A regional sewer utility is tendering for a six-wheeled inspection crawler: a tethered tractor that carries a pan-and-tilt camera through live gravity sewers while the operator watches from a van. Crews use it daily, and the utility expects to service it from stocked spares for many years.

The camera must look along the pipe, level, at every height. The operator must also see behind when reversing. The crawler goes down manholes on a hook, with the tether leading straight up. If it dies or snags, even with the camera raised, the reel must be able to pull it out. Surface crews locate it with their 512 Hz, 640 Hz and 33 kHz receivers.

Existing equipment is kept:
- Cameras: 90 mm across, 1.5 kg, with a stepped 23/21 mm spigot 18.5 mm long, three pockets for 4 mm locking balls, three 1.6 mm locating pins, and six contacts. They are changed at the roadside with the crews' no. 50 hexalobular key.
- Reel: 200 m of tether with a 14 ohm loop, and an M30 x 1.5 plug with six contacts.

The maker is a machining firm. It has no foundry tooling, and one fitter builds each crawler.

| Need | Target |
|---|---|
| Pipe bore | 200 to 600 mm |
| Camera axis to pipe centre, 200 to 400 mm bore | within 10 mm |
| Full camera travel | within 10 s |
| Length without camera | at most 500 mm |
| Mass without camera | at most 12.5 kg |
| Speed | at least 0.3 m/s |
| Pull in a wet pipe | at least 50 N |
| Debris and offset joints | 30 mm high |
| Drop on to its wheels | 100 mm |
| Towing by the reel, unpowered | 0.6 m/s |
| Supply at the reel; rated load | 120 V DC; 105 W |
| Protection | IP68, 10 m of water |
| Volume | 200 a year |

## Design

**1. What pipe, grip and tether ask**

- Grip: at an assumed friction of 0.5, a pull of 50 N needs 100 N of weight, or 10.2 kg with the camera. The crawler must therefore weigh between 8.7 and 12.5 kg.
- Height: centring the camera in a 400 mm pipe takes a rise of about 107 mm from its folded place.
- Supply: 105 W draws 1 A. The tether loses 14 V and leaves 106 V.

**2. Tyres that follow the pipe wall**

The large tyres have a radius of 62.5 mm and reach 79 mm from the middle plane. With square shoulders they would need a circle of 2 x √(62.5² + 79²) = 201 mm, too big for the smallest pipe. Domed, they fit in 181 mm.

The belly clears a flat floor by 34 mm. The 88 mm middle wheels reach 15.5 mm below the belly, so the edge of an offset joint under the middle meets driven wheels first.

**3. Two motors for six wheels**

A motor per wheel loses. Even 12 W gear motors are about 62 mm long, so two end to end across the hull need 124 mm, and the hull is 60 mm wide. A single gripping wheel would also have only its own motor's torque.

Instead, two 32 mm gear motors lie lengthwise in the belly. Each turns a middle axle through 15:30 bevels, and 46-tooth idlers pass the drive to the outer axles. All axle gears have 45 teeth, so the wheels on a side turn alike.

- Torque: 1.6 N m x 2 x 0.95 = 3 N m a side, or 2 x 3 / 0.0625 = 96 N at the tyres. Grip is the limit.
- Speed: 110 rpm / 2 = 55 rpm, which is 0.36 m/s on the tyre's crown. In a 200 mm pipe the tyres touch at a radius of about 52 mm, which leaves 0.30 m/s.

**4. Axles for the drop**

A 100 mm drop gives each large tyre about 3 J. If the rubber yields 5.3 mm, the peak is 2 x 3 / 0.0053 = 1.13 kN. On a flat floor I take it 57 mm from the middle plane. In an open 200 mm channel the tyre touches 73 mm out, and friction can keep the push upright. Bearings centred at 22 and 36 mm would then take 1.13 x 37 / 14 = 3.0 kN and 1.13 x 51 / 14 = 4.1 kN, both past their static ratings. So the side plates' bosses reach deep into the wheels and hold the outer bearings at 44 mm:

- inner: 1.13 x 29 / 22 = 1.5 kN, against a static rating of 2.26 kN (6902)
- outer: 1.13 x 51 / 22 = 2.6 kN, against 3.25 kN (16003)

This holds as long as the tyre's shoulder yields at least 4.3 mm, which the drop test has to show. The sum also assumes that the four tyres share the energy equally. The camera hangs over 100 mm ahead of the front axle, so the front tyres' larger share has to be worked out first.

The axles are 420 stainless, hardened where the seals run.

**5. Weight put to use**

Hull, side plates and belly plate are 316 stainless. They resist sewage and supply the grip. Hull and plates come to about 5 kg by estimate. In aluminium they would save some 3.3 kg, and the pull would fall to about 43 N.

**6. A camera that rises level**

- A single arm would tilt the camera by 40 degrees at the 400 mm pipe's centre, and would need a second drive to level it.
- A one-stage vertical slide needs 107 mm of stroke plus its guide. The body is 95.5 mm high.
- Two pairs of 167 mm links keep the nose level and fold beside the hull. Over 65 degrees they lift it 151 mm.

**7. Holding, and giving way**

Camera and nose ask 2 kg x 9.81 x 0.167 = 3.3 N m, plus a little for the links. The lift motor gives 0.9 x 20 x 0.4 = 7 N m through a worm. Its lead angle of 4.8 degrees holds the load while tooth friction stays above about 0.08, so there is no brake; a driving test has to show that vibration doesn't make it creep.

A locked worm would jam a snagged crawler with its head up, so the worm wheel sits in a slip clutch. Two nested disc springs press it with 5.6 kN. At a friction of 0.11 on two faces of 9.7 mm mean radius, it slips at 12 N m. That is about 80 N on the fully raised head, which then folds; lower down it takes more.

**8. Leads inside the links**

A loose cable to the nose would snag. The lower links are hollow, with hollow trunnions, and carry one 2 mm lead each. PTFE liners guard the leads in the trunnions, and the leads can be drawn out and renewed.

In the nose, a half turn of the key moves an eccentric pin. It swings a cam ring by 20 degrees, which frees the socket's three balls or holds them in the camera's spigot. The nose lid is PVC, so that the locating coil's field gets out.

**9. Keeping 10 m of water out**

Plates close on 1.5 mm cord in grooves 1.15 mm deep, a squeeze of 23%. Each axle has a double-lip seal behind a skirt on the wheel hub, which keeps grit off. Hull and nose share one gas filling, and a sensor watches its pressure. At 10 m the water presses with 1 bar, and ordinary shaft seals bear about 0.5 bar, so the filling pressure has still to be set to suit them both at depth and at the surface.

**10. Down the manhole and back out**

A stainless bail swings up for the hook. The tail connector hinges through 90 degrees, so the tether can lead upward. It carries the M30 x 1.5 thread.

Towed wheels drive the motors as generators. At 28 V a chopper switches in 10 ohm, which takes 28² / 10 = 78 W. Towing at 0.6 m/s against about 95 N of grip, on a dry, flat floor with a friction of 0.8, makes 57 W. The resistors sit under the solid rear of the aluminium cover, which spreads their heat. A cover at 90 °C would burn the hands that take the crawler at the manhole, so their thermal cut-out opens at 45 °C, or 50 °C at the end of its tolerance. Even if all 57 W ran forward past it, the metal over the resistors would be only 57 x 0.024 / (167 x 0.00063) = 13 K warmer. Once the cut-out opens, the cover evens out within about half a minute, to less than the 51 °C at which metal burns in a minute's grip. The towing test has to confirm this. The cover takes up 232 J/K, so from 20 °C it gets there in 25 x 232 / 57 = 102 s, or about 60 m of towing.

**Making, at 200 a year**

- Hull, side plates, links, nose, brackets: milled from solid, since there is no foundry tooling. The bearing seats on each side of the hull are bored in one set-up.
- Axles, shafts, hubs, bushes, lock parts: turned, then milled or ground where they need it.
- Axle gears and idlers: 16MnCr5, turned, hobbed, case-hardened and ground.
- Tyres: NBR, pressed and cured on their hubs.
- Belly plate, link covers, bail eyes and lugs: laser-cut.
- Bought: motors, bevels, worm wheel, bearings, seals, disc springs, contact inserts, converter, rear camera, coil.

**Assembly and service**

1. Press in idler pins; fit idlers; slide in the axles with their gears, the middle ones through their bevel wheels; pin these, then fit the side plates.
2. Slide the motors on their mounts into mesh; close the belly and fit the prow.
3. Set the clutch on the bench; fit worm drive, clutch and lift shaft.
4. Build the nose, hang it on the upper links, push in the lower links and draw in their leads; fit the nose's board and lid.
5. Fit boards, rear camera, valve and tail; plug in their leads. The small plugs differ in their number of ways, so they can't be swapped; the three motor plugs all have eight ways and need labels.
6. Plug in the resistors under the cover, close it, fill, and test for leaks. Fit bail and wheels.

One M6 screw releases a wheel, and eight M3 screws release the cover.

**Check against the brief**

| Target | Verdict |
|---|---|
| Bore 200 to 600 mm | Met: fits a 181 mm circle |
| Camera centring, level | Met: 7 mm high at 200 mm, on centre from about 210 to 485 mm |
| Travel in 10 s | Met by calculation: 65 degrees at 10 degrees/s, 6.5 s |
| Camera 1.5 kg | Met: 3.3 N m plus links, against 7 |
| Length | Met: 438 mm of 500 |
| Mass | Met: rated 10.53 kg, up to 11.1 kg by summing the pieces; to be weighed |
| Speed | Met on a flat floor, 0.36 m/s; to be tested at 200 mm bore, where 0.30 m/s leaves no margin, so a quicker gearhead than 51:1 has to be chosen |
| Pull | To be tested: 59 N at friction 0.5 |
| Debris 30 mm | Clearance met, 34 mm; climbing to be tested |
| Drop 100 mm | To be tested: by calculation the outer bearing has 24% in hand in a 200 mm channel, where the load lies furthest out, but only with equal shares |
| Towing 0.6 m/s; pulling out with the camera raised | To be tested, with the cover's temperature; the motors turn at up to twice their rated speed, which their maker has to allow |
| 120 V, 105 W | Met: 106 V at the crawler, whose converter takes 43 to 154 V |
| IP68, 10 m | To be tested |
| Locating, hanging on the hook | To be tested |
| Rear view, camera change by key | Met: the rear camera sits 42 mm above the axles and the folded bail behind it reaches 19 mm; the lock has a no. 50 socket |
| Interfaces | Given sizes match; the places of pins, pockets and contacts have to be measured on a camera and a plug |
| Volume | Not shown: machining and fitting hours have to be worked out |
| Daily use, spares for years | Open: work out the wear life, and ask suppliers how long they will deliver |

Trade-offs I accept:
- In a 600 mm pipe the camera stays 58 mm below centre.
- At 158 mm wide, the crawler can't enter a 150 mm pipe.
- Between middle and outer wheels, a sharp stone can touch the belly. The wheel circles cross 1.4 mm above it.
- Hull and nose share their gas, so one leak reaches both.
- The clutch nut is locked with adhesive, so resetting it means taking the clutch out.
- In still, dry air, about 60 m of towing can open the resistors' thermal cut-out. The motors then raise the rail to about 42 V, and everything on it must bear 50 V. The cut-out is rated for only 48 V, so a higher-rated one has to be chosen.

design.py (build123d, millimetres) builds the pieces and their assembly, and ends with product, the parts list, where each made piece names the folder of its shop programs. Its other words: bodies: what moves as one, the first standing still; joins: how the copies of a body hold; joints: a tree, each at 0 in the pose drawn; stops: copies that meet at the end of a range; loops: pins that close a linkage; couples: gears, screws, belts and cables; followers: pushed along until they touch; rolls: how it runs on the floor; cables: drawn only; order: each copy with the way it comes from, and how far; show: about six seconds of the product at work; along: threaded on before the wire is fixed; pushed: stays until it is moved on; yearly: how many are made in a year; spec: the ratings, loads, sizes and flows of such a product; drives: what moves each axis; tools: tool points with their payload. Part 1 of 4:

FILE: design.py
"""Six-wheeled sewer inspection crawler with a parallelogram camera lift."""

import math
from functools import cache

from build123d import *


# x runs from nose to tail, from the middle axle. Heights count from the axles, widths from the middle plane.
PITCH = {2: 0.4, 2.5: 0.45, 3: 0.5, 4: 0.7, 5: 0.8, 6: 1, 8: 1, 14: 1, 20: 1, 30: 1.5}
CLEARANCE = {2: 2.4, 2.5: 2.9, 3: 3.4, 4: 4.5, 6: 6.6}
SUNK_HEAD, SMALL_HEAD = 2.24, 2.1  # countersink over thread diameter: ISO 10642; ISO 7046 and ISO 14581
LEAD, TIGHT = 0.4, 0.02  # lead-in chamfer of seats and shaft ends; interference of pressed pins, bushes and gears
GROUND_TIGHT, JOURNAL_TIGHT = 0.012, 0.01  # interference of pressed bearings: N7 in a bore, m5 on a shaft
PUSH_FIT = 0.02  # play of a cross pin that is pushed in by hand, with retaining compound
CORD, GROOVE_WIDE, GROOVE_DEEP = 1.5, 2, 1.15  # plate seals

# Hull
HULL_FRONT, HULL_REAR, HULL_BOTTOM, HULL_TOP = -119, 128, -28.5, 57
HULL_HALF, HULL_WIDE, HULL_STEP, HULL_CHIN = 30, 35, 30, 6
SHELF_FRONT, SHELF_BOTTOM = 24, 27.75  # the wide rear part, over the side plates
DECK_TOP, DECK_BOTTOM = 24.5, 17
BAY_END, BAY_HALF, CORNER = 109, 17.5, 7.5  # motor bay
ROOM_FRONT, ROOM_REAR, ROOM_HALF, ROOM_NARROW, ROOM_WAIST = -112, 119, 21.5, 18.5, -60
SLOT_FRONT, SLOT_HALF, WELL_FRONT, WELL_FLOOR, HATCH_REAR, HATCH_HALF = -2, 11.5, 100, -14, -69.5, 9  # ways through the deck; the bulk capacitor hangs in the hatch
PLINTH_FRONT, PLINTH_REAR, PLINTH_TOP = -65, -26, 26  # takes the converter's heat
GAP_PAD = (36, 22, 1.5)
SPREADER_FRONT = 60  # from here aft the cover is solid, and spreads the brake resistors' heat
BRAKE_SCREWS, BRAKE_BODY, BRAKE_HOLE = [(104, s * 10) for s in (-1, 1)], (21, 16, 5), 5.5  # their screws, TO-247 case, and the screw's distance from its end
CUT_OUT_X, CUT_OUT_BODY, CUT_OUT_TAB = 65, (14, 9, 4), (7, 1)  # the thermal cut-out's screw, its case, and its tab's width and thickness
COVER_TOP, COVER_FLAT, COVER_SLOPE, COVER_ROOM, COVER_SEAT, COVER_HOLE, COVER_EDGE, COVER_LIP = 67, 23, 25, 7.5, 2.5, 6.5, 4, 1.5
COVER_SCREWS = [(x, s * y) for x, y in ((-110, 24), (-73, 24), (40, 28), (120, 28)) for s in (-1, 1)]
RIB_FRONT, RIB_REAR, RIB_PITCH, RIB_WIDE, RIB_DEEP = -116, -39, 8, 1.5, 0.4
BELLY_END, BELLY_HALF, BELLY_T = 113, 27.5, 2.5
BELLY_LAND, COVER_LAND, SIDE_LAND = 0.9, 0.5, 0.1  # from each opening to its seal's groove
BELLY_SCREWS = [(a * x, s * 23.5) for x in (20.25, 70.75, 109) for a in (-1, 1) for s in (-1, 1)]
PLATE_END, PLATE_HALF, PLATE_T, BOSS_D, BOSS_H = 118, 27.25, 5, 33, 9.4
PLATE_SCREWS = [(a * x, s * 23) for x in (25.25, 65.75, 113.5) for a in (-1, 1) for s in (-1, 1)]
PROW_TIP, PROW_TOP, PROW_HALF, PROW_RAKE, PROW_SWEEP, PROW_CHIN = -157, 14.5, 34, 39, 31, 30
PROW_STEM, PROW_EDGE = -161.5, 1  # where the raked stem would meet the top; the chamfer round the top
PROW_SCREWS = [(s * y, z) for y, z in ((16, 2), (14, -11)) for s in (-1, 1)]
PROW_SEAT, PROW_GRIP, PROW_HOLE = 5, 5, 8  # metal under the screw heads and thread in the hull

# Gear trains
AXLE_PITCH = 91
AXLES, IDLERS = (-AXLE_PITCH, 0, AXLE_PITCH), (-AXLE_PITCH / 2, AXLE_PITCH / 2)
OUTER, MIDDLE = AXLES[::2], AXLES[1:2]
MODULE, BACKLASH, AXLE_TEETH, IDLER_TEETH, PINION_TEETH, BEVEL_TEETH = 1, 0.08, 45, 46, 15, 30
GEAR_FLOOR, GEAR_W, GEAR_BOSS, GEAR_BOSS_D, GEAR_ROOM, CUSP_R = 23.5, 5.5, 0.5, (12.6, 17.5), 24.4, 8
BEARING_W = 5
IDLER_BEARING, PINION_BEARING, WORM_BEARING = (6, 15, BEARING_W), (10, 19, BEARING_W), (10, 19, BEARING_W)  # bore, outside, width
SEAL_W, IDLER_LIP, IDLER_SEAT, SQUARE, SQUARE_D = 7, 13.5, 3, 9, 12
AXLE_FLOAT, AXLE_CONE, AXLE_CONE_L = 0.15, 1.6, 1.4  # the cone leads the seal's lips on to their land, DIN 3760
# Middle axles: 6800 and 6902, C0 0.84 and 2.26 kN. A blow of 1.1 kN on the climber gives them 0.6 and 1.7 kN
INNER_BEARING, OUTER_BEARING, SEAL_D, AXLE_HOLE, AXLE_SHOULDER, AXLE_END = (10, 19, BEARING_W), (15, 28, 7), 24, 17, 45.2, 48.8
# Outer axles: 6902 and 16003, C0 2.26 and 3.25 kN. A drop of 100 mm puts 1.13 kN on each tyre, which gives them 1.5 and 2.6 kN in a 200 mm channel
WHEEL_INNER, WHEEL_OUTER, WHEEL_SEAL_D, WHEEL_HOLE, WHEEL_SHOULDER, WHEEL_END = (15, 28, 7), (17, 35, 8), 28, 25, 57, 61
WHEEL_GEAR, WHEEL_GEAR_BOSS_D = (25.5, 40), (19, 21.5)  # the ends of the gear's hub, which are the bearings' shoulders, and their diameters
WHEEL_NEST_D, WHEEL_BOSS_D, WHEEL_BOSS_H = 32, 40, 21  # the inner bearing's boss reaches into the gear, the outer one's into the wheel
KEY_W, KEY_L, KEY_DEEP, KEY_HIGH = 3, 6, 1.8, 1.4  # DIN 6885 A
MOTOR_D, MOTOR_L, MOTOR_FACE, MOTOR_SHIFT, MOTOR_PILOT, MOTOR_PCD = 32, 68, 29, 1.25, 16, 26
MOTOR_SHAFT, MOTOR_SHAFT_L, MOTOR_FLATS = 6, 17, 4.5
MOUNT_T, MOUNT_BOTTOM, MOUNT_SCREW_X, MOUNT_SCREW_Y = 12.5, -13, 20.5, 14.6
BEVEL_FACE, BEVEL_PIN, BEVEL_PIN_D, BEVEL_PIN_L, BEVEL_HUB_D = 5, 14, 3, 16, 18
PINION_HUB_D, PINION_SHOULDER, PINION_END = 11.7, 17, 24

# Wheels: the tread as (radius, width from the middle plane), from the inner shoulder to the outer face
TYRE_R, CLIMBER_R, TREAD_PAIRS, TREAD_PHASE = 62.5, 44, 14, 17.5
TYRE_IN, HUB_FACE, HUB_R, HUB_BOSS_D = 51.5, 79, 38, 46
SKIRT_IN, SKIRT_GAP = 37, 0.5  # each hub reaches over its boss and keeps grit from the seal
HUB_SEAT, WHEEL_SEAT = AXLE_END + 0.2, WHEEL_END + 0.2  # of the climber's cap and the wheel's washer
TYRE_RECESS = (41, 55.5, 3, 4)  # in the inner face: its radii, its depth and the radius of its corners
TYRE_TREAD = [(TYRE_R, 53.5), (61.5, 58.5), (58.8, 64.2), (54.7, 70.3), (50, 75), (45, 77.8), (40, HUB_FACE)]
TYRE_FLOOR = [(59.5, 49), (59.5, 53.5), (58.4, 58.5), (56, 63.5), (52.5, 69), (48.5, 73.8), (44.5, 76.8), (40, 78.5)]
TYRE_GROOVE = (3.4, 51, 54.5, 43, 8)  # width, end of the short ones, fork, end of its arms, their spread in degrees
HUB_DISH = [(24.5, 0), (24, 0.5), (22.5, 9.5), (18.5, 16.7), (18.5, 17.5), (11, 17.5)]  # radius, depth
CLIMBER_IN, CLIMBER_FACE, CLIMBER_HUB_R = SKIRT_IN, 52, 21
CLIMBER_TREAD = [(CLIMBER_R, 39), (43.2, 42.3), (41.5, 44.8), (38.5, 47.1), (35, 48.7), (30, 50.3), (26, 51.5), (22, CLIMBER_FACE)]
CLIMBER_FLOOR = [(41.5, 35), (41.5, 39), (40.7, 41.7), (39.2, 43.8), (36.8, 45.8), (34, 47.5), (29.5, 49.6), (25, 51.2)]
CLIMBER_GROOVE = (3, 36, 37.5, 28.5, 9)
HUB_KEY, CLIMBER_KEY = (2, 59, 64), (1.5, 43, 46)  # depth and edges of the groove that keys the rubber
CAP_D, CAP_T, CAP_RING_D, CAP_RING_SQUEEZE = 27, 3, 35, 0.75

# Lift
LINK_L, LINK_H, LINK_END_R, LIFT_RANGE = 167, 12, 6.5, 65
UPPER_PIVOT, LOWER_PIVOT = (27, 47.5), (-1, 34.5)
LINK_IN, UPPER_T, LOWER_T, LINK_COVER_T, LINK_CAP_H, LINK_PLUG_X, LINK_PLUG_D = 30.3, 4.5, 4, 1, 2.2, 10.5, 3
CAP_SPIGOT_L, PLUG_CORD, PLUG_GLAND_D, PLUG_GLAND_DEEP, PURGE_D = 1.8, 0.8, 4.7, 1.95, 2  # the cap's screw crushes an O-ring in its gland
UPPER_EDGE, LOWER_EDGE = 0.8, 0.6  # chamfers of the links' outer faces
LINK_NECK, LINK_NECK_L, CHANNEL_W, CHANNEL_FLOOR, REBATE_W = 27, 32, 5, 1, 9  # cable channel and its cover's rebate
PIVOT_D, PIVOT_SEAT, PIVOT_BORE, PIVOT_SQUARE, PIVOT_PLAY = 10, 12, 7, 7, 0.05
BUSH_L, BUSH_BORE, BUSH_FLANGE, BUSH_SUNK, PIVOT_CORD, PIVOT_GLAND = 6, PIVOT_D + 0.03, 13, 0.8, 1.3, 1.8
SEAL_LEAD_D, SHAFT_LEAD, TRUNNION_LEAD = 9.1, 20, 30  # cones lead the O-rings on from under their fitted bore of 9.4; their angles
LINK_LEAD_D, LINK_LEAD_SHIFT, LEAD_BUSH_L, NOSE_BUSH_L = 2, 1.8, 14, 20  # a bush lines each trunnion for the lead
CHANNEL_Y, CABLE_BEND = LINK_IN + (CHANNEL_FLOOR + LOWER_T) / 2, 3.5  # bend radius in diameters
GLAND_D, GLAND_T, GLAND_RECESS, WIPER_D, WIPER_T = 20, 1.2, 16.2, 15, 1
PIN_HEAD_D, PIN_HEAD_SEAT, PIN_D, PIN_BUSH_D, UPPER_BOSS_IN, UPPER_BOSS_OUT = 10, 10.3, 6, 8, 25.1, 36
PIVOT_CAP_T, PIVOT_CAP_R, PIVOT_CAP_EDGE, PIVOT_CAP_ROOM, PIVOT_CAP_GRIP = 4.5, 7.5, 0.7, 9.6, 3.5
PIVOT_CAP_SCREWS = [(13, 4), (10.5, -7.5), (2.4, -8.8)]  # from the upper pivot
WORM_MODULE, WORM_TEETH, WORM_D, WORM_L, WORM_WHEEL_W, WORM_WHEEL_D = 1.25, 20, 15, 20, 10, 28.8
WORM_LEAD, WORM_CENTRES = math.pi * WORM_MODULE, (WORM_D + WORM_TEETH * WORM_MODULE) / 2
WORM_Z = UPPER_PIVOT[1] - WORM_CENTRES
THRUST_D, THRUST_W, THRUST_WASHER, SHIM_T, WORM_HOLE, LIFT_SPIGOT = 18, 5.5, 1.6, 0.3, 16, 1
WORM_END = WORM_L / 2 + THRUST_W + SHIM_T + BEARING_W  # at each end a thrust bearing, a shim and a ball bearing
WORM_PIN, WORM_PIN_D, WORM_HUB_D = -10.5, 4, 16  # through the clutch's hub and the shaft
# Slip clutch: two nested disc springs press the worm wheel between two faces with 5.6 kN. It slips at 12 N m, 80 N on the raised head
CLUTCH_START, CLUTCH_FLANGE, CLUTCH_FACE_D, CLUTCH_SLEEVE, CLUTCH_FLATS, CLUTCH_THREAD_L = -14.5, -8, 24, 14, 12.4, 6
CLUTCH_PLATE_T, CLUTCH_PLATE_STEP, CLUTCH_NUT_AF, CLUTCH_NUT_T = 3.5, 2.2, 19, 4
SPRING_D, SPRING_BORE, SPRING_T, SPRING_FREE, SPRING_FITTED = 28, 14.2, 1.5, 2.15, 1.67  # DIN 2093 A 28
CLUTCH_SPRINGS = [WORM_WHEEL_W / 2 + CLUTCH_PLATE_T + k * SPRING_T for k in range(2)]
CLUTCH_NUT = CLUTCH_SPRINGS[-1] + SPRING_FITTED
CLUTCH_END = round(CLUTCH_NUT + CLUTCH_NUT_T + 0.5, 1)
LIFT_MOTOR_D, LIFT_MOTOR_L, LIFT_PCD, LIFT_PILOT, LIFT_PLATE_T = 22, 62, 17, 10, 5
LIFT_SHAFT_L, TONGUE, TONGUE_SLOT, TONGUE_DEEP = 11.5, 3, 8, 6  # the motor's shaft ends in a tongue
BRACKET_FRONT, BRACKET_REAR, BRACKET_ROOM = -23, WORM_END + LIFT_SPIGOT, 14.8  # from the upper pivot
BRACKET_HALF, BRACKET_T, BRACKET_TOP, BRACKET_BOTTOM = 20, 4, 11.5, -10.4
BRACKET_SCREWS = [(x, s * 16) for x in (-15.5, 11.5) for s in (-1, 1)]
LIFT_PLATE_SCREWS = [(s * 15, 3.5) for s in (-1, 1)]
SENSOR_Y, SENSOR_SCREWS = -16.5, (-5.5, 5.5)

# Nose: from the centre of the camera socket's mouth
NOSE_X, NOSE_Z = -196, 23
NOSE_L, NOSE_HALF, NOSE_TOP, NOSE_FLAT, NOSE_SHOULDER, NOSE_KEEL = 73, 34.5, 40, 27, 35, 25.5
CONE_R, CONE_Z, CONE_ANGLE, NOSE_BLEND = 38.5, 3, 25, 1
CHEEK_L, CORE_HALF, CORE_KEEL, KEEL_STEP, KEEL_END, ROOF_UNDER = 9.5, 24, 18, 11.5, 37, 33
NOSE_UNDER = PROW_TOP - NOSE_Z  # folded, the nose rests on the prow
NOSE_UPPER = (UPPER_PIVOT[0] - LINK_L - NOSE_X, UPPER_PIVOT[1] - NOSE_Z)
NOSE_LOWER = (LOWER_PIVOT[0] - LINK_L - NOSE_X, LOWER_PIVOT[1] - NOSE_Z)
NOSE_LEDGE, NOSE_ROOM_HALF, KEEPER_X, KEEPER_Y = 29, 12, NOSE_LOWER[0] + 0.5, 14.5
NOSE_BOARD_SCREWS, NOSE_BOARD_GRIP = [(45, s * 14.3) for s in (-1, 1)], 4.4
LID_T, PAD_FRONT, PAD_REAR, PAD_HALF, PAD_R, PAD_WALL, PAD_H, PAD_INSET = 2.5, 26.5, 66, 14.5, 7, 1.8, 5, 5.5
COIL_BED = LID_T + PAD_H - 2
LID_SPIGOT, LID_PLAY, LID_GLAND = 3.8, 0.1, 2.2  # the lid seals radially
LID_SCREWS = [(x, s * y) for x, y in ((15.5, 12.5), (62.5, 21)) for s in (-1, 1)]
SOCKET_BORE, SOCKET_T, SOCKET_HALF, SOCKET_TOP, SOCKET_R = 23, 3, 18, 17.5, 22
SOCKET_PCD = 36.5
SOCKET_SCREWS = [(a * SOCKET_PCD / math.sqrt(8), b * SOCKET_PCD / math.sqrt(8)) for a in (-1, 1) for b in (-1, 1)]
SLEEVE_GAP, COLLAR_END, COLLAR_SEAL, SLEEVE_STEP, SLEEVE_SMALL = 0.1, 6.6, 4.8, 11.8, 25.6  # the collar's O-ring closes the lock's greased room
SOCKET_PINS, SOCKET_BUSH_D, SOCKET_PIN_D = [(-7, 14.5), (7, 14.5), (0, -18)], 3.5, 1.6
SOCKET_L, SLEEVE_D, RING_D, BALL_D, BALL_X, BALL_R = 20, 28, 31.6, 4, 8.9, 12
SOCKET_THROAT, SOCKET_STEP = 21, 5.5  # the bore narrows ahead of the balls
BALL_ANGLES, BALL_HOLE, BALL_MOUTH, BALL_SEAT_R = (30, 150, 270), BALL_D + 0.1, BALL_D - 0.4, BALL_R - 0.1  # a locked ball stands 0.2 clear of its seat
LOCK_X, LOCK_HEAD_D, LOCK_HOLE, LOCK_KEY_DEEP = 14, 15, 15.3, 3
LOCK_KEY, SCREW_KEY = (8.95, 6.45, 0.8, 1.7), (2.8, 2.05, 0.23, 0.6)  # hexalobular sockets ISO 10664 nos. 50 and 10: lobes, roots and their radii
LOCK_STEM_D, LOCK_THROW, LOCK_PIN_D, LOCK_PIN_L, LOCK_STOP_R, LOCK_STOP_D, LOCK_SEAL_Z = 10, 2.5, 4, 3, 8.5, 3, 29
INSERT_D, INSERT_L, INSERT_SEAT, INSERT_WAY = 16, 11, 16.05, 14
CONTACTS, CONTACT_D, CUP_L, WAY_L = [(4.5, 60 * k) for k in range(6)], 1.5, 4, 7.5  # radius and angle of the contacts; their solder cups lie in the way
INSERT_NOSE_D, INSERT_NOSE_L, INSERT_FLAT, INSERT_SEAL = 14.4, 1.5, 6.2, 5.5  # its nose has one flat, which clocks it
RING_ROOM, RING_PLAY, LOCK_ROOM, STOP_SLOT_W, LOCK_STOP_L, LOCK_STOP_DEEP = 31.9, 0.1, 17.4, 3.2, 8, 8.3
RING_SWING, RING_SLOT_W, SCALLOP_R, SCALLOP_END = 20, 4.6, 5, 11.3
NOSE_WELLS = [(26, 51.5, NOSE_ROOM_HALF, 9.5), (34, 58, 6.5, -6.5)]  # front, rear, half width and floor; the sonde board's sockets hang in the first

# Bail
BAIL_PIVOT, BAIL_D, BAIL_RISE, BAIL_BEND_R = (-37.5, 42.5), 7, 6, 10.5
BAIL_START, BAIL_APEX, BAIL_V = -16, 222, 166
BAIL_KNEE = 112  # where it dips by 45 degrees
LUG_IN, LUG_T, EYE_T, EYE_R, EYE_L, EYE_BORE, EYE_EDGE, SLEEVE_L, BAIL_PIN_HEAD = 36, 5, 6, 7.5, 27, 6.8, 0.8, 2, 7.2
LUG_SCREWS = [(-50, 16), (-62, 3), (-56, -14)]
BAIL_RANGE, BAIL_STOP_D, BAIL_STOP_L, BAIL_STOP_R, BAIL_STOP_ANGLE = 90, 4, 10, 9.6, 275  # it stops short of its balance, and so falls back
EYE_IN = LUG_IN + LUG_T + 0.2
BAIL_HALF = EYE_IN + EYE_T / 2

# Tail: the connector from its hinge
HINGE_X, TAIL_Z = 164, -2
TAIL_HALF, TAIL_HIGH, TAIL_LOW, TAIL_LUG_R, TAIL_GAP, TAIL_BLOCK, TAIL_FLANGE = 17, 14, 17.5, 12, 11, 34, 60
FLANGE_T, FLANGE_HALF, FLANGE_BOTTOM, BARREL_D, BARREL_L, BARREL_Z = 5, 18.5, -21, 37, 13, -2
RAMP, RAMP_DROP = 15, 0.1  # the bail's tip rides up flange and barrel; each ramp starts a little under the face before it
TAIL_SCREWS = [(44.5, s * 12) for s in (-1, 1)]
TAIL_RIB, RIB_KEY, FLANGE_HOLE = (-9, -1.5), 2.4, 20.2
HINGE_SHOULDER, HINGE_THREAD, HINGE_PLAY, HINGE_BORE = 8, 6, 0.2, PIN_D + 0.03  # hard anodising closes the bore by 0.025
FORK_HALF, FORK_T, FORK_FLOOR, FORK_STOP = TAIL_HALF + HINGE_SHOULDER - HINGE_PLAY, 8, 16.5, TAIL_LUG_R + 0.05
FORK_WINDOW = (-11.2, 11.2, -21, 6, 7.2)  # the lead bows in it
TETHER_LEAD_D, TETHER_DROP = 3.5, 7  # under the hinge, the lead's way is about as long at every angle
PACKING_D, PACKING_L, PACKING_SQUEEZE, PACKING_SEAT, PACKING_WAY = 8, 5, 0.7, 6.5, 5  # the lead's stuffing boxes
PACKING_BORE = 4  # as sold; squeezed, the ring closes on to the lead and grips it
FOLLOWER_T, FOLLOWER_SCREWS = 3, (-7.5, 7.5)
FORK_SCREWS = [(s * 22, z) for z in (17, -21) for s in (-1, 1)]
REAR_CAMERA_Z, REAR_SCREWS, VALVE_AT, NECK_D, NECK_SEAT = 42, (-14.5, 14.5), (17.5, 29), 20, 22.3
NECK_L, BARREL_FLOOR, SPACER_L = 9, 2.5, 14
BARREL_SHANK, BARREL_NECK, NECK_THREAD, NECK_RELIEF = 7.5, 18, 7.5, 1.7  # from the barrel's shoulder: plain shank and whole neck; thread and relief
NECK_PILOT, NECK_TAPPED = 4, 14.5  # in the body the thread starts 1.5 beyond the shank, and ends 1.5 beyond the neck
HOOK_HOLE, HOOK_DEEP, HOOK_Z, BARREL_SCREW_L = 4, 2, 9, 8  # under the barrel: for a hook spanner DIN 1810 B; the set screw that locks it
HOUSING_H, HOUSING_R, WINDOW_D, WINDOW_SEAT, WINDOW_T, REAR_CAMERA_L, REAR_KEY = 7, 13, 13, 5, 2, 13.5, 3
PLUG_THREAD, PLUG_RELIEF = 30, 2.5

# Boards
BOARD_X, BOARD_L, BOARD_W, BOARD_T = -53, 90, 35, 1.6
BOARD_HOLES = [(x, s * 13) for x in (-28, 41) for s in (-1, 1)]
SONDE_X, SONDE_BOARD = NOSE_BOARD_SCREWS[0][0], (27, 34)
CONVERTER_X, CONVERTER, CONVERTER_ROW, PIN_PLAY = 7.5, (38.7, 22.8, 7.2), 19, 0.4  # the DC/DC module under the power board
CONVERTER_PINS = [*[(CONVERTER_ROW, y, 1.5 if abs(y) > 8 else 1) for y in (-8.25, -2.75, 0, 2.75, 8.25)], *[(-CONVERTER_ROW, y, 1.5) for y in (-8.25, -2.75, 2.75, 8.25)]]
POWER_SOCKETS = {"tether": (44, 0), "link": (-44, 0)}
CONTROL_SOCKETS = {"link": (-41, 0), "right motor": (-12, 13.5), "left motor": (-12, -13.5), "lift motor": (10.5, -14), "angle sensor": (26, -14),
                   "rear camera": (31, 14), "left link": (35, -4.5), "right link": (35, 5), "brake": (-33.7, -5)}
LINK_PINS = ["+24V", "+24V", "GND", "GND", "GND", "+12V", "CANH", "CANL", "VIDEO_P", "VIDEO_N"]
SONDE_SOCKETS = {"left link": (1, 8.7), "right link": (0.5, -8.7), "camera": (-8, 0), "coil": (2, 7)}
XH_HIGH, SH_HIGH = 9.8, 6.3  # upright JST sockets with their plugs
STANDOFF_M, STANDOFF_L, STANDOFF_STUD, STANDOFF_AF, STANDOFF_DEPTH = 3, 10, 6, 5.5, 6
STANDOFF_PITCH = PITCH[STANDOFF_M]

UP, DOWN, AHEAD, BEHIND = (0, 0, 1), (0, 0, -1), (-1, 0, 0), (1, 0, 0)
SIDES = (-1, 1)  # near, far


# Drawing aids
def polar(r, degrees):
    return r * math.cos(math.radians(degrees)), r * math.sin(math.radians(degrees))


def tan(degrees):
    return math.tan(math.radians(degrees))


def belt(rounds, grow=0):
    """The outline that a taut belt takes anticlockwise round circles (x, y, radius); it passes inside a negative one."""
    rounds = [(Vector(x, y), r + grow) for x, y, r in rounds]
    normals = []
    for (a, ra), (b, rb) in zip(rounds, rounds[1:] + rounds[:1]):
        lean = math.acos(max(-1, min(1, round((ra - rb) / (b - a).length, 12))))
        normals.append(math.degrees(math.atan2((b - a).Y, (b - a).X) - lean))
    edges = []
    for k, (centre, r) in enumerate(rounds):
        after, r_after = rounds[(k + 1) % len(rounds)]
        turn = (normals[k] - normals[k - 1]) % 360 - (360 if r < 0 else 0)
        if r:
            edges.append(Edge.make_three_point_arc(*(centre + Vector(polar(r, normals[k - 1] + turn * t)) for t in (0, 0.5, 1))))
        start, end = centre + Vector(polar(r, normals[k])), after + Vector(polar(r_after, normals[k]))
        if (end - start).length > 1e-4:
            edges.append(Edge.make_line(start, end))
    return Face(Wire(edges))


def corners(points):
    """The circles that round off a polygon with the corners (x, y) or (x, y, radius), for belt."""
    points = [(Vector(*p[:2]), p[2] if len(p) > 2 else 0) for p in points]
    if sum(a.cross(b).Z for (a, _), (b, _) in zip(points, points[1:] + points[:1])) < 0:
        points.reverse()
    rounds = []
    for k, (at, r) in enumerate(points):
        back, on = ((points[j % len(points)][0] - at).normalized() for j in (k - 1, k + 1))
        centre = at + (back + on) * (r / abs(back.cross(on).Z)) if r else at
        rounds.append((centre.X, centre.Y, math.copysign(r, on.cross(back).Z)))
    return rounds


def outline(*points):
    return belt(corners(points))


def oblong(x0, x1, y0, y1, r=0):
    return corners([(x0, y0, r), (x1, y0, r), (x1, y1, r), (x0, y1, r)])


def both_sides(points):
    """A polygon that is symmetric about its x axis, from the half with positive y."""
    return [*points, *[(p[0], -p[1], *p[2:]) for p in points[::-1] if p[1]]]


def disc(d, x=0, y=0):
    return Face(Wire.make_circle(d / 2, Plane((x, y, 0))))


def pad(face, start, end, plane=Plane.XY, mode=Mode.ADD):
    """Extrudes a face that lies on the plane between two heights."""
    extrude(plane.offset(start) * face, amount=end - start, dir=plane.z_dir, mode=mode)


def pocket(face, start, end, plane=Plane.XY):
    pad(face, start, end, plane, Mode.SUBTRACT)


def half_section(*steps):
    """The face to revolve about z, from (diameter, z)."""
    return Face(Wire.make_polygon([(d / 2, 0, z) for d, z in steps]))


def holes(places, way, steps):
    """A stepped hole (diameter, depth) at each place; way points out of the metal."""
    tool = Solid.revolve(half_section((0, 0), *[(d, -deep) for d, deep in steps], (0, -steps[-1][1])), 360, Axis.Z)
    add([tool.moved(Plane(p, z_dir=way).location) for p in places], mode=Mode.SUBTRACT)


def plain(d, deep, start=0):
    return [(d, start), (d, deep)]


def seat(d, deep, start=0):
    return [(d + 2 * LEAD, start), (d, start + LEAD), (d, deep)]


def tapped(m, grip, start=0):
    """A blind thread for a screw that enters by grip, with room for the tap's lead."""
    spare = math.ceil(16 * PITCH[m] - 1e-6) / 10
    return plain(m, grip + spare, start) + plain(m - PITCH[m], grip + 2 * spare, grip + spare)


def sunk(m, deep, head=SUNK_HEAD):
    return [(head * m, 0), (CLEARANCE[m], (head * m - CLEARANCE[m]) / 2), (CLEARANCE[m], deep)]


def hexalobe(lobes, roots, lobe_r, root_r):
    """A socket to ISO 10664."""
    return belt([(*polar(roots / 2 + root_r, 30 * k), -root_r) if k % 2 else (*polar(lobes / 2 - lobe_r, 30 * k), lobe_r) for k in range(12)])


def seal_groove(rounds, gap):
    return belt(rounds, gap + GROOVE_WIDE) - belt(rounds, gap)


def gear_outline(teeth, module=MODULE):
    """Involute teeth of 20 degrees, one of them on +x."""
    pitch = teeth * module / 2
    base, root, tip = pitch * math.cos(math.radians(20)), pitch - 1.25 * MODULE, pitch + MODULE

    def half(r):
        angle = math.acos(min(base / r, 1))
        return math.degrees((math.pi * module - 2 * BACKLASH) / 4 / pitch + tan(20) - math.radians(20) - math.tan(angle) + angle)

    radii = [root + (tip - root) * k / 4 for k in range(5)]
    edges = []
    for k in range(teeth):
        at, step = k * 360 / teeth, 360 / teeth
        rise, fall = ([Vector(polar(r, at + s * half(r))) for r in radii] for s in SIDES)
        edges += [Edge.make_spline(rise), Edge.make_line(rise[-1], fall[-1]), Edge.make_spline(fall[::-1]),
                  Edge.make_line(fall[0], Vector(polar(root, at + step - half(root))))]
    return Face(Wire(edges))


def cut_square(size, start, end):
    """Leaves a square on a shaft's end."""
    pocket(disc(3 * size) - belt(oblong(-size / 2, size / 2, -size / 2, size / 2)), start, end)


def square_hole(size):
    return belt(oblong(-size / 2, size / 2, -size / 2, size / 2))


def two_flats(d, across):
    return (disc(d) & belt(oblong(-across / 2, across / 2, -d, d))).face()


# Outlines that two or more pieces share
SIDE_VIEW = Plane.XZ  # its heights run toward the near side
BAY = oblong(-BAY_END, BAY_END, -BAY_HALF, BAY_HALF, CORNER)
ROOM, COVER_HOLLOW = (corners(both_sides([(ROOM_FRONT, ROOM_NARROW, CORNER), (ROOM_WAIST, ROOM_NARROW, 10), (ROOM_WAIST + 12, ROOM_HALF, 10), (rear, ROOM_HALF, CORNER)]))
                      for rear in (ROOM_REAR, SPREADER_FRONT + COVER_LIP))
FLOORS = [oblong(ROOM_FRONT, PLINTH_FRONT, -ROOM_NARROW, ROOM_NARROW, CORNER), oblong(PLINTH_REAR, ROOM_REAR, -ROOM_HALF, ROOM_HALF, CORNER)]
SLOT = oblong(SLOT_FRONT, ROOM_REAR - 4, -SLOT_HALF, SLOT_HALF, 5.5)
WELL = oblong(WELL_FRONT, ROOM_REAR, -BAY_HALF, BAY_HALF, 9.2)
HATCH = oblong(-BAY_END, HATCH_REAR, -HATCH_HALF, HATCH_HALF, CORNER)
DECK_HOLES = [*[(a * MOUNT_SCREW_X, s * MOUNT_SCREW_Y) for a in SIDES for s in SIDES],
              *[(UPPER_PIVOT[0] + x, y) for x, y in BRACKET_SCREWS], *[(BOARD_X + x, y) for x, y in BOARD_HOLES]]
BELLY = oblong(-BELLY_END, BELLY_END, -BELLY_HALF, BELLY_HALF, 4.5)
CUSP_Z = math.sqrt((GEAR_ROOM + CUSP_R) ** 2 - (AXLE_PITCH / 4) ** 2)
GEAR_EDGE = [(k * AXLE_PITCH / 4, -CUSP_Z, -CUSP_R) if k % 2 else (k * AXLE_PITCH / 4, 0, GEAR_ROOM) for k in range(-4, 4)]
GEAR_CASE = GEAR_EDGE + [(-x, -z, r) for x, z, r in GEAR_EDGE]
RIB_SPANS = [(x, max(-COVER_FLAT - 1, x - RIB_REAR), min(COVER_FLAT + 1, x - RIB_FRONT)) for x in range(RIB_FRONT - 2 * RIB_PITCH, RIB_REAR + COVER_FLAT, RIB_PITCH)]
RIBS = [(Vector(x - y0, y0), Vector(x - y1, y1)) for x, y0, y1 in RIB_SPANS if y1 - y0 > 2]
NOSE_ROOM = corners(both_sides([(26, 17.5, 5.5), (60, 17.5, 5.5)]))
LID = corners(both_sides([(2.5, 9, 8), (15.5, 24.2, 8), (70.5, 24.2, 4.2)]))
NOSE_RECESS = outline((CHEEK_L, -30), (NOSE_L + 1, -30), (NOSE_L + 1, ROOF_UNDER), (25, ROOF_UNDER, 6), (CHEEK_L, 18, 12))
PAD_FOOT = oblong(PAD_FRONT, PAD_REAR, -PAD_HALF, PAD_HALF, PAD_R)
PIVOT_HOUSING = plain(BUSH_FLANGE + 0.2, BUSH_SUNK) + [(PIVOT_SEAT + 0.6, BUSH_SUNK), (PIVOT_SEAT, BUSH_SUNK + 0.3), (PIVOT_SEAT, BUSH_SUNK + BUSH_L - 1 + PIVOT_GLAND)]
STUFFING_BOX = seat(PACKING_D, PACKING_SEAT) + plain(PACKING_WAY, HULL_REAR - ROOM_REAR, PACKING_SEAT)


def insert_nose(grow=0):
    face = (disc(INSERT_NOSE_D + 2 * grow) & belt(oblong(-INSERT_D, INSERT_D, -INSERT_FLAT - grow, INSERT_D))).face()
    return face.fillet_2d(2.2 + grow, [corner for corner in face.vertices() if corner.Y < -1])


def socket_outline(grow=0):
    face = (disc(2 * (SOCKET_R + grow)) & belt(oblong(-SOCKET_HALF - grow, SOCKET_HALF + grow, -2 * SOCKET_R, SOCKET_TOP + grow))).face()
    return face.fillet_2d(4 + grow, face.vertices())


# Hull and its plates
def make_hull():
    ux, uz = UPPER_PIVOT
    stop = LINK_H / 2 / math.sin(math.radians(LIFT_RANGE))  # the raised upper link meets the shelf's slanted front
    with BuildPart() as hull:
        pad(outline((HULL_FRONT, HULL_TOP), (HULL_FRONT, HULL_BOTTOM + HULL_CHIN), (HULL_FRONT + HULL_CHIN, HULL_BOTTOM),
                    (HULL_REAR, HULL_BOTTOM), (HULL_REAR, HULL_TOP)), -HULL_HALF, HULL_HALF, SIDE_VIEW)
        shelf = outline((SHELF_FRONT, SHELF_BOTTOM, 2), (HULL_REAR, SHELF_BOTTOM), (HULL_REAR, HULL_TOP),
                        (ux + stop - (HULL_TOP - uz) / tan(LIFT_RANGE), HULL_TOP), (ux + stop, uz), (SHELF_FRONT, uz - LINK_END_R + 1))
        pad(shelf - disc(2 * LINK_END_R + 1, ux, uz), -HULL_WIDE, HULL_WIDE, SIDE_VIEW)
        # rooms for boards, motors and gears
        pocket(belt(ROOM), PLINTH_TOP, HULL_TOP)
        for floor in FLOORS:
            pocket(belt(floor), DECK_TOP, PLINTH_TOP)
        pocket(belt(BELLY, 0.1), HULL_BOTTOM, HULL_BOTTOM + BELLY_T)
        pocket(belt(BAY), HULL_BOTTOM, DECK_BOTTOM)
        pocket(seal_groove(BAY, BELLY_LAND), HULL_BOTTOM, HULL_BOTTOM + BELLY_T + GROOVE_DEEP)
        pocket(belt(SLOT), DECK_BOTTOM, DECK_TOP)
        pocket(belt(WELL), WELL_FLOOR, DECK_TOP)
        pocket(belt(HATCH), DECK_BOTTOM, DECK_TOP)
        for s in SIDES:
            out = (0, s, 0)
            pocket(belt(GEAR_CASE), -s * GEAR_FLOOR, -s * HULL_HALF, SIDE_VIEW)
            for x in OUTER:
                pad(disc(WHEEL_NEST_D, x), -s * GEAR_FLOOR, -s * WHEEL_GEAR[0], SIDE_VIEW)
            for xs, face, (_, d, wide), hole in ((OUTER, WHEEL_GEAR[0], WHEEL_INNER, WHEEL_HOLE), (MIDDLE, GEAR_FLOOR, INNER_BEARING, AXLE_HOLE)):
                holes([(x, s * face, 0) for x in xs], out, seat(d, wide) + plain(hole, face - BAY_HALF, wide))
            holes([(x, s * GEAR_FLOOR, 0) for x in IDLERS], out, seat(IDLER_BEARING[0], GEAR_FLOOR - BAY_HALF))
            holes([(x, s * HULL_HALF, z) for x, z in PLATE_SCREWS], out, tapped(3, 5))
            holes([(x, s * HULL_HALF, z) for x, z in (UPPER_PIVOT, LOWER_PIVOT)], out,
                  PIVOT_HOUSING + plain(PIVOT_D + 0.4, HULL_HALF - ROOM_HALF, PIVOT_HOUSING[-1][1]))
            holes([(ux + x, s * HULL_WIDE, uz + z) for x, z in PIVOT_CAP_SCREWS], out, tapped(2.5, PIVOT_CAP_GRIP))
        holes([(x, y, HULL_TOP) for x, y in COVER_SCREWS], UP, tapped(3, 3.5))
        holes([(x, y, HULL_BOTTOM + BELLY_T) for x, y in BELLY_SCREWS], DOWN, tapped(3, 5.5))
        holes([(x, y, DECK_TOP) for x, y in DECK_HOLES], UP, plain(3, DECK_TOP - DECK_BOTTOM))
        holes([(HULL_FRONT, y, z) for y, z in PROW_SCREWS], AHEAD, tapped(4, PROW_GRIP))
        holes([(HULL_REAR, y, TAIL_Z + z) for y, z in FORK_SCREWS], BEHIND, tapped(4, 6))
        wall = HULL_REAR - ROOM_REAR
        holes([(HULL_REAR, 0, TAIL_Z - TETHER_DROP)], BEHIND, STUFFING_BOX)
        holes([(HULL_REAR, y, z) for ys, z in ((FOLLOWER_SCREWS, TAIL_Z - TETHER_DROP), (REAR_SCREWS, REAR_CAMERA_Z)) for y in ys], BEHIND, tapped(3, 5))
        holes([(HULL_REAR, 0, REAR_CAMERA_Z)], BEHIND, plain(NECK_SEAT, 2) + plain(NECK_D, wall, 2))  # rear camera
        holes([(HULL_REAR, *VALVE_AT)], BEHIND, plain(8, 7) + plain(7, wall + 4, 7))  # fill valve, M8 x 1
    return hull.part


def make_top_cover():
    high, eave = COVER_TOP - HULL_TOP, (HULL_WIDE - COVER_FLAT) * tan(COVER_SLOPE)
    with BuildPart() as cover:
        pad(outline((-HULL_WIDE, 0), (HULL_WIDE, 0), (HULL_WIDE, high - eave), (COVER_FLAT, high), (-COVER_FLAT, high), (-HULL_WIDE, high - eave)), HULL_FRONT, HULL_REAR, Plane.YZ)
        pad(outline(*both_sides([(HULL_FRONT, HULL_HALF), (HULL_STEP, HULL_HALF, 1.5), (HULL_STEP, HULL_WIDE), (HULL_REAR, HULL_WIDE)])), 0, high, mode=Mode.INTERSECT)
        pocket(outline((HULL_REAR, high - COVER_EDGE), (HULL_REAR, high), (HULL_REAR - COVER_EDGE, high)), -HULL_WIDE, HULL_WIDE, SIDE_VIEW)
        with BuildSketch(Plane.XY.offset(high)) as ribs:
            for start, end in RIBS:
                with Locations((start + end) / 2):
                    SlotCenterToCenter((end - start).length, RIB_WIDE, rotation=-45)
        extrude(ribs.sketch, amount=-RIB_DEEP, mode=Mode.SUBTRACT)
        pocket(belt(COVER_HOLLOW, -COVER_LIP), 0, COVER_ROOM)
        holes([(x, y, 0) for x, y in (*BRAKE_SCREWS, (CUT_OUT_X, 0))], DOWN, tapped(3, 5))
        pocket(seal_groove(ROOM, COVER_LAND), 0, GROOVE_DEEP)
        holes([(x, y, high) for x, y in COVER_SCREWS], UP, plain(COVER_HOLE, high - COVER_SEAT) + plain(CLEARANCE[3], high, high - COVER_SEAT))
    return cover.part


def make_belly_plate():
    with BuildPart() as plate:
        pad(belt(BELLY), 0, BELLY_T)
        holes([(x, y, 0) for x, y in BELLY_SCREWS], DOWN, sunk(3, BELLY_T))
    return plate.part

def make_side_plate():
    top, wheel_top, land = PLATE_T + BOSS_H, PLATE_T + WHEEL_BOSS_H, LUG_IN - HULL_HALF
    deep, wheel_deep = OUTER_BEARING[2] + AXLE_FLOAT, WHEEL_GEAR[1] - HULL_HALF + WHEEL_OUTER[2] + AXLE_FLOAT
    with BuildPart() as plate:
        pad(belt(oblong(-PLATE_END, PLATE_END, -PLATE_HALF, PLATE_HALF, 4.5)), 0, PLATE_T)
        pad(disc(BOSS_D), PLATE_T, top)
        for x in OUTER:
            pad(disc(WHEEL_BOSS_D, x), PLATE_T, wheel_top)
        for a in SIDES:  # a land for the bail's lug at each end, so that one plate serves both sides
            pad(belt([(a * x, z, 4.5) for x, z in LUG_SCREWS[::a]]), PLATE_T, land)
            holes([(a * x, z, land) for x, z in LUG_SCREWS], UP, tapped(3, 3))
        holes([(0, 0, 0)], DOWN, seat(OUTER_BEARING[1], deep))
        holes([(0, 0, top)], UP, seat(SEAL_D, top - deep))  # the seal is pressed in flush
        holes([(x, 0, 0) for x in OUTER], DOWN, seat(WHEEL_OUTER[1], wheel_deep) + plain(WHEEL_HOLE, wheel_top, wheel_deep))
        holes([(x, 0, wheel_top) for x in OUTER], UP, seat(WHEEL_SEAL_D, SEAL_W))
        holes([(x, 0, 0) for x in IDLERS], DOWN, seat(IDLER_BEARING[0], IDLER_SEAT))
        pocket(seal_groove(GEAR_CASE, SIDE_LAND), 0, GROOVE_DEEP)
        holes([(x, z, PLATE_T) for x, z in PLATE_SCREWS], UP, sunk(3, PLATE_T))
    return plate.part


def prow_cheek(s):
    """The plane of one raked cheek; its normal points out of the prow."""
    return Plane((PROW_STEM - HULL_FRONT, 0, PROW_TOP), z_dir=(-1, s * tan(PROW_SWEEP), -tan(PROW_RAKE)))


def make_prow():
    long, foot = HULL_FRONT - PROW_TIP, HULL_BOTTOM + HULL_CHIN
    with BuildPart() as prow:
        pad(outline((0, foot), (0, PROW_TOP - PROW_EDGE), (-long, PROW_TOP - PROW_EDGE), (-long, foot + long * tan(PROW_CHIN))), -PROW_HALF, PROW_HALF, SIDE_VIEW)
        for s in SIDES:
            split(bisect_by=prow_cheek(s), keep=Keep.BOTTOM)
        rim = prow.faces().sort_by(Axis.Z)[-1].outer_wire()
        extrude(Plane.XY.offset(PROW_TOP - PROW_EDGE) * outline(*[tuple(edge @ 0)[:2] for edge in rim.order_edges()]), amount=PROW_EDGE, taper=45)
        holes([(0, y, z) for y, z in PROW_SCREWS], BEHIND, plain(CLEARANCE[4], PROW_SEAT) + plain(PROW_HOLE, long, PROW_SEAT))
    return prow.part


# Gear trains
AXLE_THREAD = [(7.2, 0)] + tapped(6, 10.6, 0.6)
CAP_THREAD = [(8, 0)] + tapped(6, 10.6, 1)  # its countersink stays clear of the cap screw's head, which reaches through the cap


def axle(inner, outer, start, hub, shoulder, end, thread):
    """Ground to k5 for the bearings, whose outer rings slide into H7 seats, and hardened under the seal; z counts from the crawler's middle plane.
    hub: the ends of the gear's hub."""
    with BuildPart() as shaft:
        revolve(half_section((0, start), (inner - 1, start), (inner, start + 0.5), (inner, hub[1]), (outer, hub[1]), (outer, shoulder - AXLE_CONE_L),
                             (outer - AXLE_CONE, shoulder), (SQUARE_D, shoulder), (SQUARE_D, end - 1), (SQUARE_D - 1.4, end), (0, end)), Axis.Z)
        cut_square(SQUARE - 0.04, shoulder, end)
        holes([(0, 0, end)], UP, thread)
        pocket(belt([(0, sum(hub) / 2 + s * (KEY_L - KEY_W) / 2, KEY_W / 2) for s in SIDES]), inner / 2 - KEY_DEEP, inner / 2, Plane.YZ)
    return shaft.part


def make_axle():
    return axle(WHEEL_INNER[0], WHEEL_OUTER[0], WHEEL_GEAR[0] - WHEEL_INNER[2], WHEEL_GEAR, WHEEL_SHOULDER, WHEEL_END, AXLE_THREAD)


def make_drive_axle():
    with BuildPart() as shaft:
        add(axle(INNER_BEARING[0], OUTER_BEARING[0], 8, (GEAR_FLOOR, HULL_HALF), AXLE_SHOULDER, AXLE_END, CAP_THREAD))
        holes([(0, -6, BEVEL_PIN)], (0, -1, 0), plain(BEVEL_PIN_D + PUSH_FIT, 12))
    return shaft.part


def keyed_gear(bore, start, end, bosses, recess=0):
    """Shrunk on, it holds 20 N m and more by friction; the key times the teeth and backs the fit up. Each boss is a bearing's shoulder."""
    with BuildPart() as gear:
        pad(gear_outline(AXLE_TEETH), GEAR_BOSS, GEAR_BOSS + GEAR_W)
        if recess:
            pocket(disc(recess), GEAR_BOSS, start + GEAR_BOSS)
        pad(disc(bosses[0]), start, start + GEAR_BOSS)
        pad(disc(bosses[1]), GEAR_BOSS + GEAR_W, end)
        holes([(0, 0, end)], UP, seat(bore - TIGHT, end))
        pocket(belt(oblong(0, bore / 2 + KEY_HIGH, -KEY_W / 2, KEY_W / 2)), start, end)  # keyway, DIN 6885
    return gear.part


def make_axle_gear():
    return keyed_gear(WHEEL_INNER[0], WHEEL_GEAR[0] - GEAR_FLOOR, WHEEL_GEAR[1] - GEAR_FLOOR, WHEEL_GEAR_BOSS_D, WHEEL_NEST_D + 1)


def make_drive_gear():
    return keyed_gear(INNER_BEARING[0], 0, HULL_HALF - GEAR_FLOOR, GEAR_BOSS_D)


def make_idler():
    with BuildPart() as gear:
        pad(gear_outline(IDLER_TEETH), 0, GEAR_W)
        holes([(0, 0, GEAR_W)], UP, seat(IDLER_BEARING[1] - GROUND_TIGHT, BEARING_W) + plain(IDLER_LIP, GEAR_W, BEARING_W))
    return gear.part


def make_idler_pin():
    d, deep, long = IDLER_BEARING[0], GEAR_FLOOR - BAY_HALF - 0.5, HULL_HALF - GEAR_FLOOR + IDLER_SEAT - 0.5
    with BuildPart() as pin:
        revolve(half_section((0, -deep), (d - 0.8, -deep), (d + TIGHT, 0.6 - deep), (d + TIGHT, 0), (8.5, 0), (8.5, 1), (d, 1), (d, BEARING_W + 1.1), (d - 0.04, BEARING_W + 1.5),
                             (d - 0.04, long - LEAD), (d - 2 * LEAD, long), (0, long)), Axis.Z)
    return pin.part


MOTOR_SCREWS = [polar(MOTOR_PCD / 2, 45 + 90 * k) for k in range(4)]
MOUNT_FRONT = MOTOR_FACE - MOUNT_T


def make_motor_mount():
    """It carries the pinion's bearing and the motor, whose axis is shifted so that the pinion clears the other side's bevel wheel."""
    half, deep = BAY_HALF - 0.05, PINION_SHOULDER + BEARING_W - MOUNT_FRONT
    with BuildPart() as mount:
        pad(belt(oblong(-half, half, MOUNT_BOTTOM, DECK_BOTTOM)), MOUNT_FRONT, MOTOR_FACE, Plane.YZ)
        holes([(MOTOR_FACE, -MOTOR_SHIFT, 0)], BEHIND, seat(MOTOR_PILOT, MOUNT_T))
        holes([(MOUNT_FRONT, -MOTOR_SHIFT, 0)], AHEAD, seat(PINION_BEARING[1] - GROUND_TIGHT, deep))
        holes([(MOUNT_FRONT, y - MOTOR_SHIFT, z) for y, z in MOTOR_SCREWS], AHEAD, plain(CLEARANCE[3], MOUNT_T))
        holes([(MOUNT_SCREW_X, s * MOUNT_SCREW_Y, DECK_BOTTOM) for s in SIDES], UP, plain(CLEARANCE[3], DECK_BOTTOM - MOUNT_BOTTOM))
    return mount.part


def bevel_gear(teeth, mate, hub_d, hub_end, bore):
    """A bought straight bevel gear; the cone's apex is the origin, and a gap lies on +x."""
    r, h = teeth * MODULE / 2, mate * MODULE / 2
    cone = math.hypot(r, h)
    small, across = 1 - BEVEL_FACE / cone, Vector(h, 0, -r) / cone

    def at(rise, size=1, side=0):
        return (Vector(r, 0, h) + across * rise + Vector(0, side, 0)) * size

    spur = r * cone / h  # radius of the spur gear on the back cone
    base = spur * math.cos(math.radians(20))
    gap = []
    for rise in (-1.2, -0.6, 0, 0.55, 1.2):
        angle = math.acos(min(base / (spur + rise), 1))
        half = (math.pi * MODULE / 4 + BACKLASH) / spur - tan(20) + math.radians(20) + math.tan(angle) - angle
        gap.append(((spur + rise) * math.cos(half) - spur, (spur + rise) * math.sin(half)))
    gap += [(rise, -side) for rise, side in gap[::-1]]
    toe, heel = ([at(rise, size, side) for rise, side in gap] for size in (small - 0.1, 1.1))
    flanks = [(toe[k - 1], toe[k], heel[k], heel[k - 1]) for k in range(len(gap))]
    cutter = Solid(Shell([Face(Wire.make_polygon(side)) for side in (toe, heel, *flanks)]))
    rim = [at(-1.8, small), at(1, small), at(1), at(-1.8)]
    with BuildPart() as gear:
        revolve(half_section((bore, rim[0].Z), *[(2 * p.X, p.Z) for p in rim], (hub_d, rim[-1].Z), (hub_d, hub_end), (bore, hub_end)), Axis.Z)
        with PolarLocations(0, teeth):
            add(cutter, clean=False, mode=Mode.SUBTRACT)
    return gear.part


def make_bevel_pinion():
    """Its hub runs in a bearing right behind the teeth; the motor's shaft slides into it and drives by two flats."""
    d = PINION_BEARING[0] + JOURNAL_TIGHT
    with BuildPart() as pinion:
        add(bevel_gear(PINION_TEETH, BEVEL_TEETH, PINION_HUB_D, PINION_SHOULDER, 0))
        revolve(half_section((0, PINION_SHOULDER), (d, PINION_SHOULDER), (d, PINION_END - LEAD), (d - 2 * LEAD, PINION_END), (0, PINION_END)), Axis.Z)
        pocket(two_flats(MOTOR_SHAFT + 0.02, MOTOR_FLATS + 0.02), 0, PINION_END)
    return pinion.part


def make_bevel_wheel():
    with BuildPart() as wheel:
        add(bevel_gear(BEVEL_TEETH, PINION_TEETH, BEVEL_HUB_D, BAY_HALF - 0.5 - MOTOR_SHIFT, INNER_BEARING[0]))
        holes([(0, -BEVEL_HUB_D / 2, BEVEL_PIN - MOTOR_SHIFT)], (0, -1, 0), plain(BEVEL_PIN_D + PUSH_FIT, BEVEL_HUB_D))
    return wheel.part


# Wheels: z counts from the crawler's middle plane
def hub_skirt(boss, shoulder):
    bore = boss + 2 * SKIRT_GAP
    return (0, shoulder), (bore, shoulder), (bore, SKIRT_IN + LEAD), (bore + 2 * LEAD, SKIRT_IN)


def key_groove(r, deep, start, end):
    return (2 * r, start), (2 * (r - deep), start), (2 * (r - deep), end), (2 * r, end)


def make_wheel_hub():
    with BuildPart() as hub:
        revolve(half_section(*hub_skirt(WHEEL_BOSS_D, WHEEL_SHOULDER), (HUB_BOSS_D - 1, SKIRT_IN), (HUB_BOSS_D, SKIRT_IN + 0.5), (HUB_BOSS_D, TYRE_IN), (2 * HUB_R, TYRE_IN),
                             *key_groove(HUB_R, *HUB_KEY), (2 * HUB_R, HUB_FACE), *[(2 * r, HUB_FACE - deep) for r, deep in HUB_DISH], (2 * HUB_DISH[-1][0], WHEEL_SEAT), (0, WHEEL_SEAT)), Axis.Z)
        pocket(square_hole(SQUARE), WHEEL_SHOULDER, WHEEL_SEAT)
    return hub.part


def make_climber_hub():
    with BuildPart() as hub:
        revolve(half_section(*hub_skirt(BOSS_D, AXLE_SHOULDER), (2 * CLIMBER_HUB_R, CLIMBER_IN),
                             *key_groove(CLIMBER_HUB_R, *CLIMBER_KEY), (2 * CLIMBER_HUB_R, CLIMBER_FACE), (CAP_RING_D, CLIMBER_FACE), (CAP_RING_D, HUB_SEAT), (0, HUB_SEAT)), Axis.Z)
        pocket(square_hole(SQUARE), AXLE_SHOULDER, HUB_SEAT)
    return hub.part


def tyre(hub_r, inner, tread, floor, groove, key):
    """A domed tyre whose cross grooves are short and forked by turns; key is the hub's groove (depth, from, to)."""
    wide, short, fork, end, spread = groove
    crown, face = tread[0], tread[-1][1]
    tip, step = polar(end, spread), 360 / TREAD_PAIRS
    with BuildPart() as rubber:
        with BuildSketch(Plane.XZ):
            with BuildLine():
                Spline(*tread, tangents=((0, 1), (-1, 0)))
                Polyline(tread[-1], (hub_r, face), (hub_r, key[2]), (hub_r - key[0], key[2]), (hub_r - key[0], key[1]), (hub_r, key[1]), (hub_r, inner), (crown[0] - crown[1] + inner, inner))
                RadiusArc((crown[0] - crown[1] + inner, inner), crown, inner - crown[1])
            make_face()
        revolve(axis=Axis.Z)
        with BuildPart(mode=Mode.PRIVATE) as grooves:
            forked = outline(*both_sides([(crown[0] + 2, wide / 2), (fork, wide / 2), (tip[0], tip[1] + 0.5), (tip[0] - 0.4, tip[1] - 0.5), (fork - 2.2, 0)]))
            pad(forked, inner - 1, face + 1)
            pad(belt([(*polar(r, step / 2), wide / 2) for r in (short + wide / 2, crown[0] + 2)]), inner - 1, face + 1)
            with BuildSketch(Plane.XZ.rotated((0, 0, 180))):
                with BuildLine():
                    Spline(*floor)
                    Polyline(floor[-1], (0, floor[-1][1]), (0, floor[0][1]), floor[0])
                make_face()
            revolve(axis=Axis.Z, mode=Mode.SUBTRACT)
        with PolarLocations(0, TREAD_PAIRS, start_angle=TREAD_PHASE - 180 / AXLE_TEETH):
            add(grooves.part, clean=False, mode=Mode.SUBTRACT)
    return rubber.part


def make_tyre():
    inner, outer, deep, r = TYRE_RECESS
    with BuildPart() as rubber:
        add(tyre(HUB_R, TYRE_IN, TYRE_TREAD, TYRE_FLOOR, TYRE_GROOVE, HUB_KEY), clean=False)
        revolve(Plane.XZ * outline((inner, TYRE_IN), (inner + deep, TYRE_IN + deep, r), (outer - deep, TYRE_IN + deep, r), (outer, TYRE_IN)), Axis.Z, clean=False, mode=Mode.SUBTRACT)
    return rubber.part


def make_climber_tyre():
    return tyre(CLIMBER_HUB_R, CLIMBER_IN, CLIMBER_TREAD, CLIMBER_FLOOR, CLIMBER_GROOVE, CLIMBER_KEY)


def make_wheel_cap():
    with BuildPart() as cap:
        revolve(half_section((0, 0), (CAP_D - 1, 0), (CAP_D, 0.5), (CAP_D, CAP_T), (0, CAP_T)), Axis.Z)
        holes([(0, 0, CAP_T)], UP, [(SUNK_HEAD * 6, 0), (SUNK_HEAD * 6 - 2 * CAP_T + 0.6, CAP_T - 0.3), (SUNK_HEAD * 6 - 2 * CAP_T + 0.6, CAP_T)])
    return cap.part


def make_cap_ring():
    """Squeezed between cap and hub, it keeps sewage from the square."""
    with BuildPart() as ring:
        pad(disc(CAP_RING_D) - disc(CAP_D - 2 * CAP_RING_SQUEEZE), 0, CAP_T)
    return ring.part


# Lift drive: x counts from the lift shaft, z from the worm
LIFT_MOTOR_SCREWS = [polar(LIFT_PCD / 2, 90 + 120 * k) for k in range(3)]
BRACKET_FOOT = DECK_TOP - WORM_Z


def make_lift_bracket():
    """The worm's bearings stand in one bore, between its floor and the motor plate's spigot."""
    belly, top, deep = SLOT_HALF - 0.05, BRACKET_FOOT + BRACKET_T, BRACKET_REAR + WORM_END
    room = WORM_BEARING[1] / 2 + 0.1
    with BuildPart() as bracket:
        pad(belt(oblong(BRACKET_FRONT, BRACKET_REAR, -BRACKET_HALF, BRACKET_HALF)), BRACKET_FOOT, top)
        pad(belt(oblong(BRACKET_FRONT, BRACKET_REAR, -belly, belly)), BRACKET_BOTTOM, BRACKET_FOOT)
        pad(belt(oblong(BRACKET_FRONT, -BRACKET_ROOM, -belly, belly)), top, BRACKET_TOP)
        pad(belt(oblong(BRACKET_ROOM, BRACKET_REAR, -BRACKET_HALF, BRACKET_HALF)), top, BRACKET_TOP)
        pocket(belt(oblong(-BRACKET_ROOM, BRACKET_ROOM, -room, room, 3.2)), BRACKET_BOTTOM, BRACKET_TOP)
        holes([(BRACKET_REAR, 0, 0)], BEHIND, seat(WORM_BEARING[1], deep) + plain(WORM_HOLE, BRACKET_REAR - BRACKET_FRONT, deep))
        holes([(BRACKET_REAR, y, z) for y, z in LIFT_PLATE_SCREWS], BEHIND, plain(3, BRACKET_REAR - BRACKET_ROOM))
        holes([(x, y, top) for x, y in BRACKET_SCREWS], UP, plain(CLEARANCE[3], BRACKET_T))
        holes([(x, SENSOR_Y, top) for x in SENSOR_SCREWS], UP, plain(2, BRACKET_T))
    return bracket.part
